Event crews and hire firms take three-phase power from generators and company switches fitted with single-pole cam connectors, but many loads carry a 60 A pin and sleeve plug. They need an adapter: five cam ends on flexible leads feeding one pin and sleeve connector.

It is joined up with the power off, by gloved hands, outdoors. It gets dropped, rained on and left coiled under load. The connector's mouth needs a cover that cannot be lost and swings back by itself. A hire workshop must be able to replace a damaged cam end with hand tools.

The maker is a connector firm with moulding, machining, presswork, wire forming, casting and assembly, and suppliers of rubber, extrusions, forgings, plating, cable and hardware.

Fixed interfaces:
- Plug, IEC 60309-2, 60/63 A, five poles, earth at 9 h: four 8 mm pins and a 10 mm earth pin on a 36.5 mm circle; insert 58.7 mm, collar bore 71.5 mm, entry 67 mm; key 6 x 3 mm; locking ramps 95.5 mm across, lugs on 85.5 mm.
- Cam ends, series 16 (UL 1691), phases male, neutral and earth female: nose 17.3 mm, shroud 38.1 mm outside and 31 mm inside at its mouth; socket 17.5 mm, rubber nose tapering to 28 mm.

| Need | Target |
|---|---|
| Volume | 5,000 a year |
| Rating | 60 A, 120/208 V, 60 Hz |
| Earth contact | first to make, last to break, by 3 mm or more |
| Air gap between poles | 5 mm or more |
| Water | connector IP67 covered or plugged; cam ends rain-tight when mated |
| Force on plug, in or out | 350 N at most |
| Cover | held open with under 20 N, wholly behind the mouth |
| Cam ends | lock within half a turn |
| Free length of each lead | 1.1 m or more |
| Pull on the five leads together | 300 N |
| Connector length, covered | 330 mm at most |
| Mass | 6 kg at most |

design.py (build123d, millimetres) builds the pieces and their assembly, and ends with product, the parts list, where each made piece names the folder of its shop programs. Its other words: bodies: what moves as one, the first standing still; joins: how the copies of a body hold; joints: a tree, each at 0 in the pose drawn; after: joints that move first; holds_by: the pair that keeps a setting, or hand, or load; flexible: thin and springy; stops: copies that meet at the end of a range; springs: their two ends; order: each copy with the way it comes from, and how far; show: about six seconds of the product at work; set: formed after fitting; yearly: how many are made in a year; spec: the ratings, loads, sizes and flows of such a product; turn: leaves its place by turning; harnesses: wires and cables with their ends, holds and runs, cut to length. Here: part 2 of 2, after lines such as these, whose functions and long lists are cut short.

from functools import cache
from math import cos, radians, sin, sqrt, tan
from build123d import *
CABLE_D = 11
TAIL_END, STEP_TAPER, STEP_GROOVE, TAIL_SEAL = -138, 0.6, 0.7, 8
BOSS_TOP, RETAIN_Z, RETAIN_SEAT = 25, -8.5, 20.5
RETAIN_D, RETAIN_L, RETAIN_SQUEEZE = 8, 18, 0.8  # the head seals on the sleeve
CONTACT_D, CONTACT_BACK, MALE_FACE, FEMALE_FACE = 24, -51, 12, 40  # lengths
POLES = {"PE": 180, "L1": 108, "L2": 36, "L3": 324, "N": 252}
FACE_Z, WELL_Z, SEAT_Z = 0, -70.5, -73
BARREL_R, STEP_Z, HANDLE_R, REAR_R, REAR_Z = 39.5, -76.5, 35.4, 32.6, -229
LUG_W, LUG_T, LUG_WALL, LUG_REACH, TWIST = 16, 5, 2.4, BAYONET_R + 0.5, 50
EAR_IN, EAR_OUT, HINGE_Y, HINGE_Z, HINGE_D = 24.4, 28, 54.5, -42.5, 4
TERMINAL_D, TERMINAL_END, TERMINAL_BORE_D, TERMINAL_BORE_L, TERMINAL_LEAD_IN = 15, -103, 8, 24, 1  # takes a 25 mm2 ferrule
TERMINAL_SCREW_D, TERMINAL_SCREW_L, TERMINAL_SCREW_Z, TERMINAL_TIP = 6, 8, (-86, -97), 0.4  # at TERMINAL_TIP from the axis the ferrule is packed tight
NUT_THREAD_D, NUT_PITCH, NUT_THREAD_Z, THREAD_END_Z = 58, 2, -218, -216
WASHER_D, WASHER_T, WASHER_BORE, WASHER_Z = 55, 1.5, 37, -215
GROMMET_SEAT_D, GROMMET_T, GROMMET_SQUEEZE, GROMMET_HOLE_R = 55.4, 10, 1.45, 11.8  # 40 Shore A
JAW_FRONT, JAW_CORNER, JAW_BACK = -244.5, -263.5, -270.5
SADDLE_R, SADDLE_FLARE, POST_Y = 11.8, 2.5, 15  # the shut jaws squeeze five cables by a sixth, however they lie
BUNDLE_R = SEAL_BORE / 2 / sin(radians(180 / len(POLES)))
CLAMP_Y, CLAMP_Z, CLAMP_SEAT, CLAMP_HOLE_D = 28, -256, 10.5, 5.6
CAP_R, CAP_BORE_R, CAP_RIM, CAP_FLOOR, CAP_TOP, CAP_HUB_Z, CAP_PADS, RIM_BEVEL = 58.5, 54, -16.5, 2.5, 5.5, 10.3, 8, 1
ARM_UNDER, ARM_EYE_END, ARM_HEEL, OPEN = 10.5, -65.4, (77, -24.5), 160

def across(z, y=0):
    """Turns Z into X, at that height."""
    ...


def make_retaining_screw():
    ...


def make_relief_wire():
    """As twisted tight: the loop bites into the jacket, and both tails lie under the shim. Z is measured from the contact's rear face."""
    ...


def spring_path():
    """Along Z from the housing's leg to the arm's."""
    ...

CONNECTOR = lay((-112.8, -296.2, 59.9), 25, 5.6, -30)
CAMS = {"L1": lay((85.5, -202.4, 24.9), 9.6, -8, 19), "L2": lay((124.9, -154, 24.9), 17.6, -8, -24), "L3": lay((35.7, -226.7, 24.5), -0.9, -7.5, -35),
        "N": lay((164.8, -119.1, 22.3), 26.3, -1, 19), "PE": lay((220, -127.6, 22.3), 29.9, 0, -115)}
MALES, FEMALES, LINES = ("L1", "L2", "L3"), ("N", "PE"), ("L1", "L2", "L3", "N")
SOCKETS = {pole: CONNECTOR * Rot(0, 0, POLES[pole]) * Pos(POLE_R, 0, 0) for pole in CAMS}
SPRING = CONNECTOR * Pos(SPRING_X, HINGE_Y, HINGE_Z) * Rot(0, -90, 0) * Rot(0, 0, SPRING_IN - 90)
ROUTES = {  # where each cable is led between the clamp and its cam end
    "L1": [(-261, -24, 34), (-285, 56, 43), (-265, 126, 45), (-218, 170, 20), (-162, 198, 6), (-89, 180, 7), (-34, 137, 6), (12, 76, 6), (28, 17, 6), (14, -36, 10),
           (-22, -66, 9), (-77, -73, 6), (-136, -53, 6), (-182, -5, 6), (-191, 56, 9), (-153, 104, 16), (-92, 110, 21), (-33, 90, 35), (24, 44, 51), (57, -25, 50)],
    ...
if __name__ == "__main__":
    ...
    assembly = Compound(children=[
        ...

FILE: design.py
        *[at * Pos(0, 0, CONTACT_BACK) * make_relief_wire() for at in CAMS.values()],  # Relief wire
        *[at * Pos(RETAIN_SEAT, 0, 0) * across(RETAIN_Z) * Rot(0, 0, slot) * make_retaining_screw() for at, slot in zip(CAMS.values(), (-35, 100, 35, 40, 0))],  # Retaining screw
    ])


def spot(place, *xyz):
    return list((place * Pos(*xyz)).position)


def way(place, *xyz):
    return list((place * Pos(*xyz)).position - place.position)


def copies(piece, *numbers):
    return [f"{piece}-{n}" for n in numbers]


def put(names, place, direction, travel):
    return {"put": names, "from": way(place, *direction), "travel": travel}


SLEEVES = dict(zip(CAMS, ("Black sleeve-1", "Red sleeve-1", "Blue sleeve-1", "White sleeve-1", "Green sleeve-1")))
CONTACTS = dict(zip(CAMS, copies("Male contact", 1, 2, 3) + copies("Female contact", 1, 2)))
TERMINALS = dict(zip(CAMS, copies("Line sleeve", 1, 2, 3, 4) + ["Earth sleeve-1"]))
BANDS = dict(zip(CAMS, copies("Line sleeve spring", 1, 2, 3, 4) + ["Earth sleeve spring-1"]))
NUMBER = {pole: n for n, pole in enumerate(CAMS, 1)}
FREE_LENGTH, INSIDE_LENGTH, EARTH_SLACK = 1310, 102, 4  # the earth core is longer inside the handle, so that it is strained last
FRONT, BACK, OUT = (0, 0, 1), (0, 0, -1), (1, 0, 0)
AXIS, HINGE_AXIS = way(CONNECTOR, *FRONT), way(CONNECTOR, -1, 0, 0)


def sleeve_steps(pole):
    at = CAMS[pole]
    return [{"group": f"{pole} sleeve", "steps": [{"put": [f"Reinforcing ring-{NUMBER[pole]}"]}, put([SLEEVES[pole]], at, BACK, 60)]}, put([f"@{pole} sleeve"], at, FRONT, 200)]


def contact_steps(pole):
    """The contact is screwed to its cable in front of the sleeve, and then drawn into it."""
    at, n = CAMS[pole], NUMBER[pole]
    button = [{"put": [f"Cam button-{n - len(MALES)}"], "path": [way(at, -6, 0, 0), way(at, 0, 0, 20)]}] if pole in FEMALES else []
    contact = [{"put": [CONTACTS[pole]]}, *button, put([f"Relief wire-{n}"], at, BACK, 40), put([f"Shim-{n}"], at, BACK, 55), put(copies("Set screw", 2 * n - 1, 2 * n), at, OUT, 15)]
    return [{"group": f"{pole} contact", "steps": contact}, put([f"@{pole} contact"], at, FRONT, 110), put([f"Retaining screw-{n}"], at, OUT, 25)]


def lead(pole):
    """4 AWG type SC stage cable from a 25 mm2 ferrule in its terminal, through grommet and clamp, to its cam contact."""
    socket, cam, radial, n = SOCKETS[pole], CAMS[pole], CONNECTOR * Rot(0, 0, POLES[pole]), NUMBER[pole]
    clamp = [spot(radial, BUNDLE_R, 0, z) for z in (JAW_FRONT, JAW_BACK)]
    return {"name": f"{pole} lead", "after": "@PE sleeve",
            "ends": {"socket": {"on": TERMINALS[pole], "by": "ferrule", "at": spot(socket, (TERMINAL_TIP - TERMINAL_BORE_D / 2) / 2, 0, TERMINAL_END + TERMINAL_LEAD_IN), "out": way(socket, *BACK), "after": f"Terminal screw-{2 * n}"},
                     "cam": {"on": f"Shim-{n}", "by": "screw", "at": spot(cam, 0, 0, CONTACT_BACK), "out": way(cam, *BACK), "after": f"Set screw-{2 * n}"}},
            "holds": {"seal": {"by": "Grommet-1", "at": spot(radial, GROMMET_HOLE_R, 0, WASHER_Z + WASHER_T + GROMMET_T / 2), "along": AXIS},
                      "tail": {"by": SLEEVES[pole], "at": spot(cam, 0, 0, TAIL_END + TAIL_SEAL / 2), "along": way(cam, *FRONT)}},
            "runs": [["socket", INSIDE_LENGTH + EARTH_SLACK * (pole == "PE"), "seal"], ["seal", FREE_LENGTH, *clamp, *ROUTES[pole], "tail"], ["tail", 81, "cam"]],
            "cables": [{"kind": "1xAWG4 flexible stage cable", "d": CABLE_D, "from": "socket", "to": "cam", "cores": [[pole, "1", "1", "black AWG4", 0 if pole == "PE" else 60]]}]}


GREY, BLUE = "#8b9094 plastic", "#2568c8 plastic"
product = {
    "name": "Cam-type to pin and sleeve power adapter, 60 A",
    "yearly": 5000,
    "pieces": {
        "Housing": {"folder": "housing", "material": "PA6 V0", "finish": BLUE, "threads": [{"male": False, "d": NUT_THREAD_D, "pitch": NUT_PITCH, "from": [0, 0, REAR_Z], "to": [0, 0, THREAD_END_Z]}]},
        "Contact carrier": {"folder": "contact_carrier", "material": "PA6-GF30 V0", "finish": "black plastic"},
        "Rear body": {"folder": "rear_body", "material": "PA6-GF30 V0", "finish": "black plastic"},
        "Line sleeve": {"folder": "line_sleeve", "material": "brass C360", "finish": "nickel"},
        "Earth sleeve": {"folder": "earth_sleeve", "material": "brass C360", "finish": "nickel"},
        "Line sleeve spring": {"folder": "line_spring", "material": "stainless spring steel 301", "finish": "stainless steel", "flexible": True},
        "Earth sleeve spring": {"folder": "earth_spring", "material": "stainless spring steel 301", "finish": "stainless steel", "flexible": True},
        "Grommet": {"folder": "grommet", "material": "rubber CR", "finish": "black rubber"},
        "Gland washer": {"folder": "washer", "material": "stainless steel 304", "finish": "stainless steel"},
        "Clamp nut": {"folder": "clamp_nut", "material": "PA6-GF30", "finish": GREY, "threads": [{"male": True, "d": NUT_THREAD_D, "pitch": NUT_PITCH, "from": [0, 0, NUT_THREAD_Z], "to": [0, 0, REAR_Z]}]},
        "Clamp jaw": {"folder": "clamp_jaw", "material": "PA6-GF30", "finish": GREY},
        "Cap arm": {"folder": "cap_arm", "material": "PA6", "finish": GREY},
        "Cap spring": {"folder": "cap_spring", "material": "stainless spring steel 301", "finish": "stainless steel", "flexible": True},
        "Cap": {"folder": "cap", "material": "PA6", "finish": GREY},
        "Cap stud": {"folder": "cap_stud", "material": "PA6", "finish": GREY},
        "Cap gasket": {"folder": "cap_gasket", "material": "foam", "finish": "black rubber"},
        "Black sleeve": {"folder": "male_sleeve", "material": "TPE", "finish": "#2b2b2e plastic"},
        "Red sleeve": {"folder": "male_sleeve", "material": "TPE", "finish": "#ee2848 plastic"},
        "Blue sleeve": {"folder": "male_sleeve", "material": "TPE", "finish": "#2078e8 plastic"},
        "White sleeve": {"folder": "female_sleeve", "material": "TPE", "finish": "#efebd8 plastic"},
        "Green sleeve": {"folder": "female_sleeve", "material": "TPE", "finish": "#24b04a plastic"},
        "Reinforcing ring": {"folder": "reinforcing_ring", "material": "PA6-GF30 V0", "finish": "black plastic"},
        "Male contact": {"folder": "male_contact", "material": "brass C360", "finish": "brass"},
        "Female contact": {"folder": "female_contact", "material": "brass C360", "finish": "brass"},
        "Cam button": {"folder": "cam_button", "material": "brass C260", "finish": "brass", "set": True},
        "Shim": {"folder": "shim", "material": "copper", "finish": "copper"},
        "Relief wire": {"folder": "relief_wire", "material": "copper", "finish": "copper", "set": True},
        "Retaining screw": {"folder": "retaining_screw", "material": "PA6-GF30 V0", "finish": "black plastic", "threads": [{"male": True, "d": RETAIN_D, "pitch": 1.25, "from": [0, 0, -RETAIN_L], "to": [0, 0, -4]}]},
        "Set screw": {"bought": "ISO4026 M10x10", "finish": "zinc steel"},
        "Terminal screw": {"bought": "ISO4026 M6x8", "finish": "zinc steel"},
        "Assembly screw": {"bought": "TAPPING 3x16", "material": "stainless steel 304", "finish": "stainless steel"},
        "Lock screw": {"bought": "TAPPING 2.5x8", "material": "stainless steel 304", "finish": "stainless steel"},
        "Clamp screw": {"bought": "ISO7045 M5x30", "material": "stainless steel 304", "finish": "stainless steel"},
        "Square nut": {"bought": "square nut DIN 557 M5", "material": "stainless steel 304", "finish": "stainless steel", "grams": 1.3, "threads": [{"male": False, "d": 5, "pitch": 0.8, "from": [0, 0, 0], "to": [0, 0, 4]}]},
        "Hinge pin": {"bought": "hinge pin 4x55, knurled 3 long at one end", "material": "stainless steel 304", "finish": "stainless steel", "grams": 5.4},
    },
    "bodies": {"frame": ["Housing-1"], "arm": ["Cap arm-1"], "cap": ["Cap-1", "Cap stud-1", "Cap gasket-1"]},
    "joins": [["Hinge pin-1", "Housing-1", "press"], ["Cap stud-1", "Cap-1", "snap"], ["Cap gasket-1", "Cap-1", "glue"], ["Grommet-1", "Housing-1", "press"],
              *[[BANDS[p], TERMINALS[p], "snap"] for p in CAMS],
              *[[SLEEVES[p], f"Reinforcing ring-{NUMBER[p]}", "overmould"] for p in CAMS],
              *[[f"Cam button-{n}", f"Female contact-{n}", "stake"] for n in (1, 2)]],
    "joints": [{"name": "lift", "type": "hinge", "on": "frame", "moves": "arm", "at": spot(CONNECTOR, 0, HINGE_Y, HINGE_Z), "axis": HINGE_AXIS, "range": [0, OPEN], "after": {"twist": TWIST}},
               {"name": "twist", "type": "hinge", "on": "arm", "moves": "cap", "at": spot(CONNECTOR, 0, 0, CAP_HUB_Z), "axis": AXIS, "range": [0, TWIST], "holds_by": ["Cap gasket-1", "Housing-1"]}],
    "stops": [{"joint": "lift", "at": OPEN, "between": ["Cap arm-1", "Housing-1"]}, {"joint": "twist", "at": 0, "between": ["Cap-1", "Housing-1"]},
              {"joint": "twist", "at": TWIST, "between": ["Cap-1", "Cap arm-1"]}],
    "springs": [{"copy": "Cap spring-1", "from": ["frame", spot(SPRING, spring_path() @ 0)], "to": ["arm", spot(SPRING, spring_path() @ 1)]}],
    # The cables are threaded through the sleeves, the slack gland and the housing. Their ends are screwed into the insert
    # in front of the mouth and drawn back with it; then the nut is tightened and locked, and the jaws are shut
    "harnesses": [lead(pole) for pole in CAMS],
    "order": [
        {"put": ["Housing-1"]},
        put(["Grommet-1"], CONNECTOR, BACK, 30), put(["Gland washer-1"], CONNECTOR, BACK, 20), put(["Clamp nut-1"], CONNECTOR, BACK, 15),
        *[step for pole in CAMS for step in sleeve_steps(pole)],
        {"group": "insert", "steps": [
            {"put": ["Rear body-1"]}, put(list(TERMINALS.values()), CONNECTOR, FRONT, 40), put(list(BANDS.values()), CONNECTOR, FRONT, 20),
            put(["Contact carrier-1"], CONNECTOR, FRONT, 75), put(["Assembly screw-4"], CONNECTOR, BACK, 45),
            *[put(copies("Terminal screw", 2 * NUMBER[p] - 1, 2 * NUMBER[p]), SOCKETS[p], OUT, 12) for p in CAMS]]},
        put(["@insert"], CONNECTOR, FRONT, 110), put(copies("Assembly screw", 1, 2, 3), CONNECTOR, FRONT, 90), put(["Lock screw-1"], CONNECTOR, BACK, 15),
        put(["Clamp jaw-1"], CONNECTOR, OUT, 30), put(["Clamp jaw-2"], CONNECTOR, (-1, 0, 0), 30),
        put(["Square nut-2", "Clamp screw-1"], CONNECTOR, OUT, 35), put(["Square nut-1", "Clamp screw-2"], CONNECTOR, (-1, 0, 0), 35),
        {"group": "cap", "steps": [{"put": ["Cap-1"]}, put(["Cap gasket-1"], CONNECTOR, BACK, 25)]},
        {**put(["@cap"], CONNECTOR, FRONT, 25), "turn": {"at": spot(CONNECTOR, 0, 0, 0), "axis": AXIS, "angle": TWIST}},
        put(["Cap spring-1"], CONNECTOR, (0, 1, 0), 35),
        {"put": ["Cap arm-1"], "path": [way(CONNECTOR, 0, 0, 2.3), way(CONNECTOR, 0, 90, 0)]},
        put(["Hinge pin-1"], CONNECTOR, OUT, 65), put(["Cap stud-1"], CONNECTOR, FRONT, 20),
        *[step for pole in CAMS for step in contact_steps(pole)],
    ],
    "show": [{"move": {"twist": TWIST}, "seconds": 1}, {"move": {"lift": 130}, "seconds": 2}, {"move": {"lift": 0}, "seconds": 2}, {"move": {"twist": 0}, "seconds": 1}],
    "spec": {"volts": 208, "amps": 60, "hz": 60, "ka": 10, "watts_lost": 20, "ip": 67,
             "mates": [["Contact carrier-1", "CEE 63 5 socket", spot(CONNECTOR, 0, 0, FACE_Z), AXIS]],
             "loads": [{"on": "Contact carrier-1", "newtons": 275, "way": AXIS, "at": spot(CONNECTOR, 0, 0, SEAT_Z)},  # a plug is drawn out
                       {"on": "Rear body-1", "newtons": 275, "way": way(CONNECTOR, *BACK), "at": spot(CONNECTOR, 0, 0, SEAT_Z)},  # and pushed in
                       {"on": "Clamp jaw-1", "newtons": 150, "way": way(CONNECTOR, *BACK), "at": spot(CONNECTOR, SADDLE_R, 0, CLAMP_Z)}]},  # half the pull on the cables
}
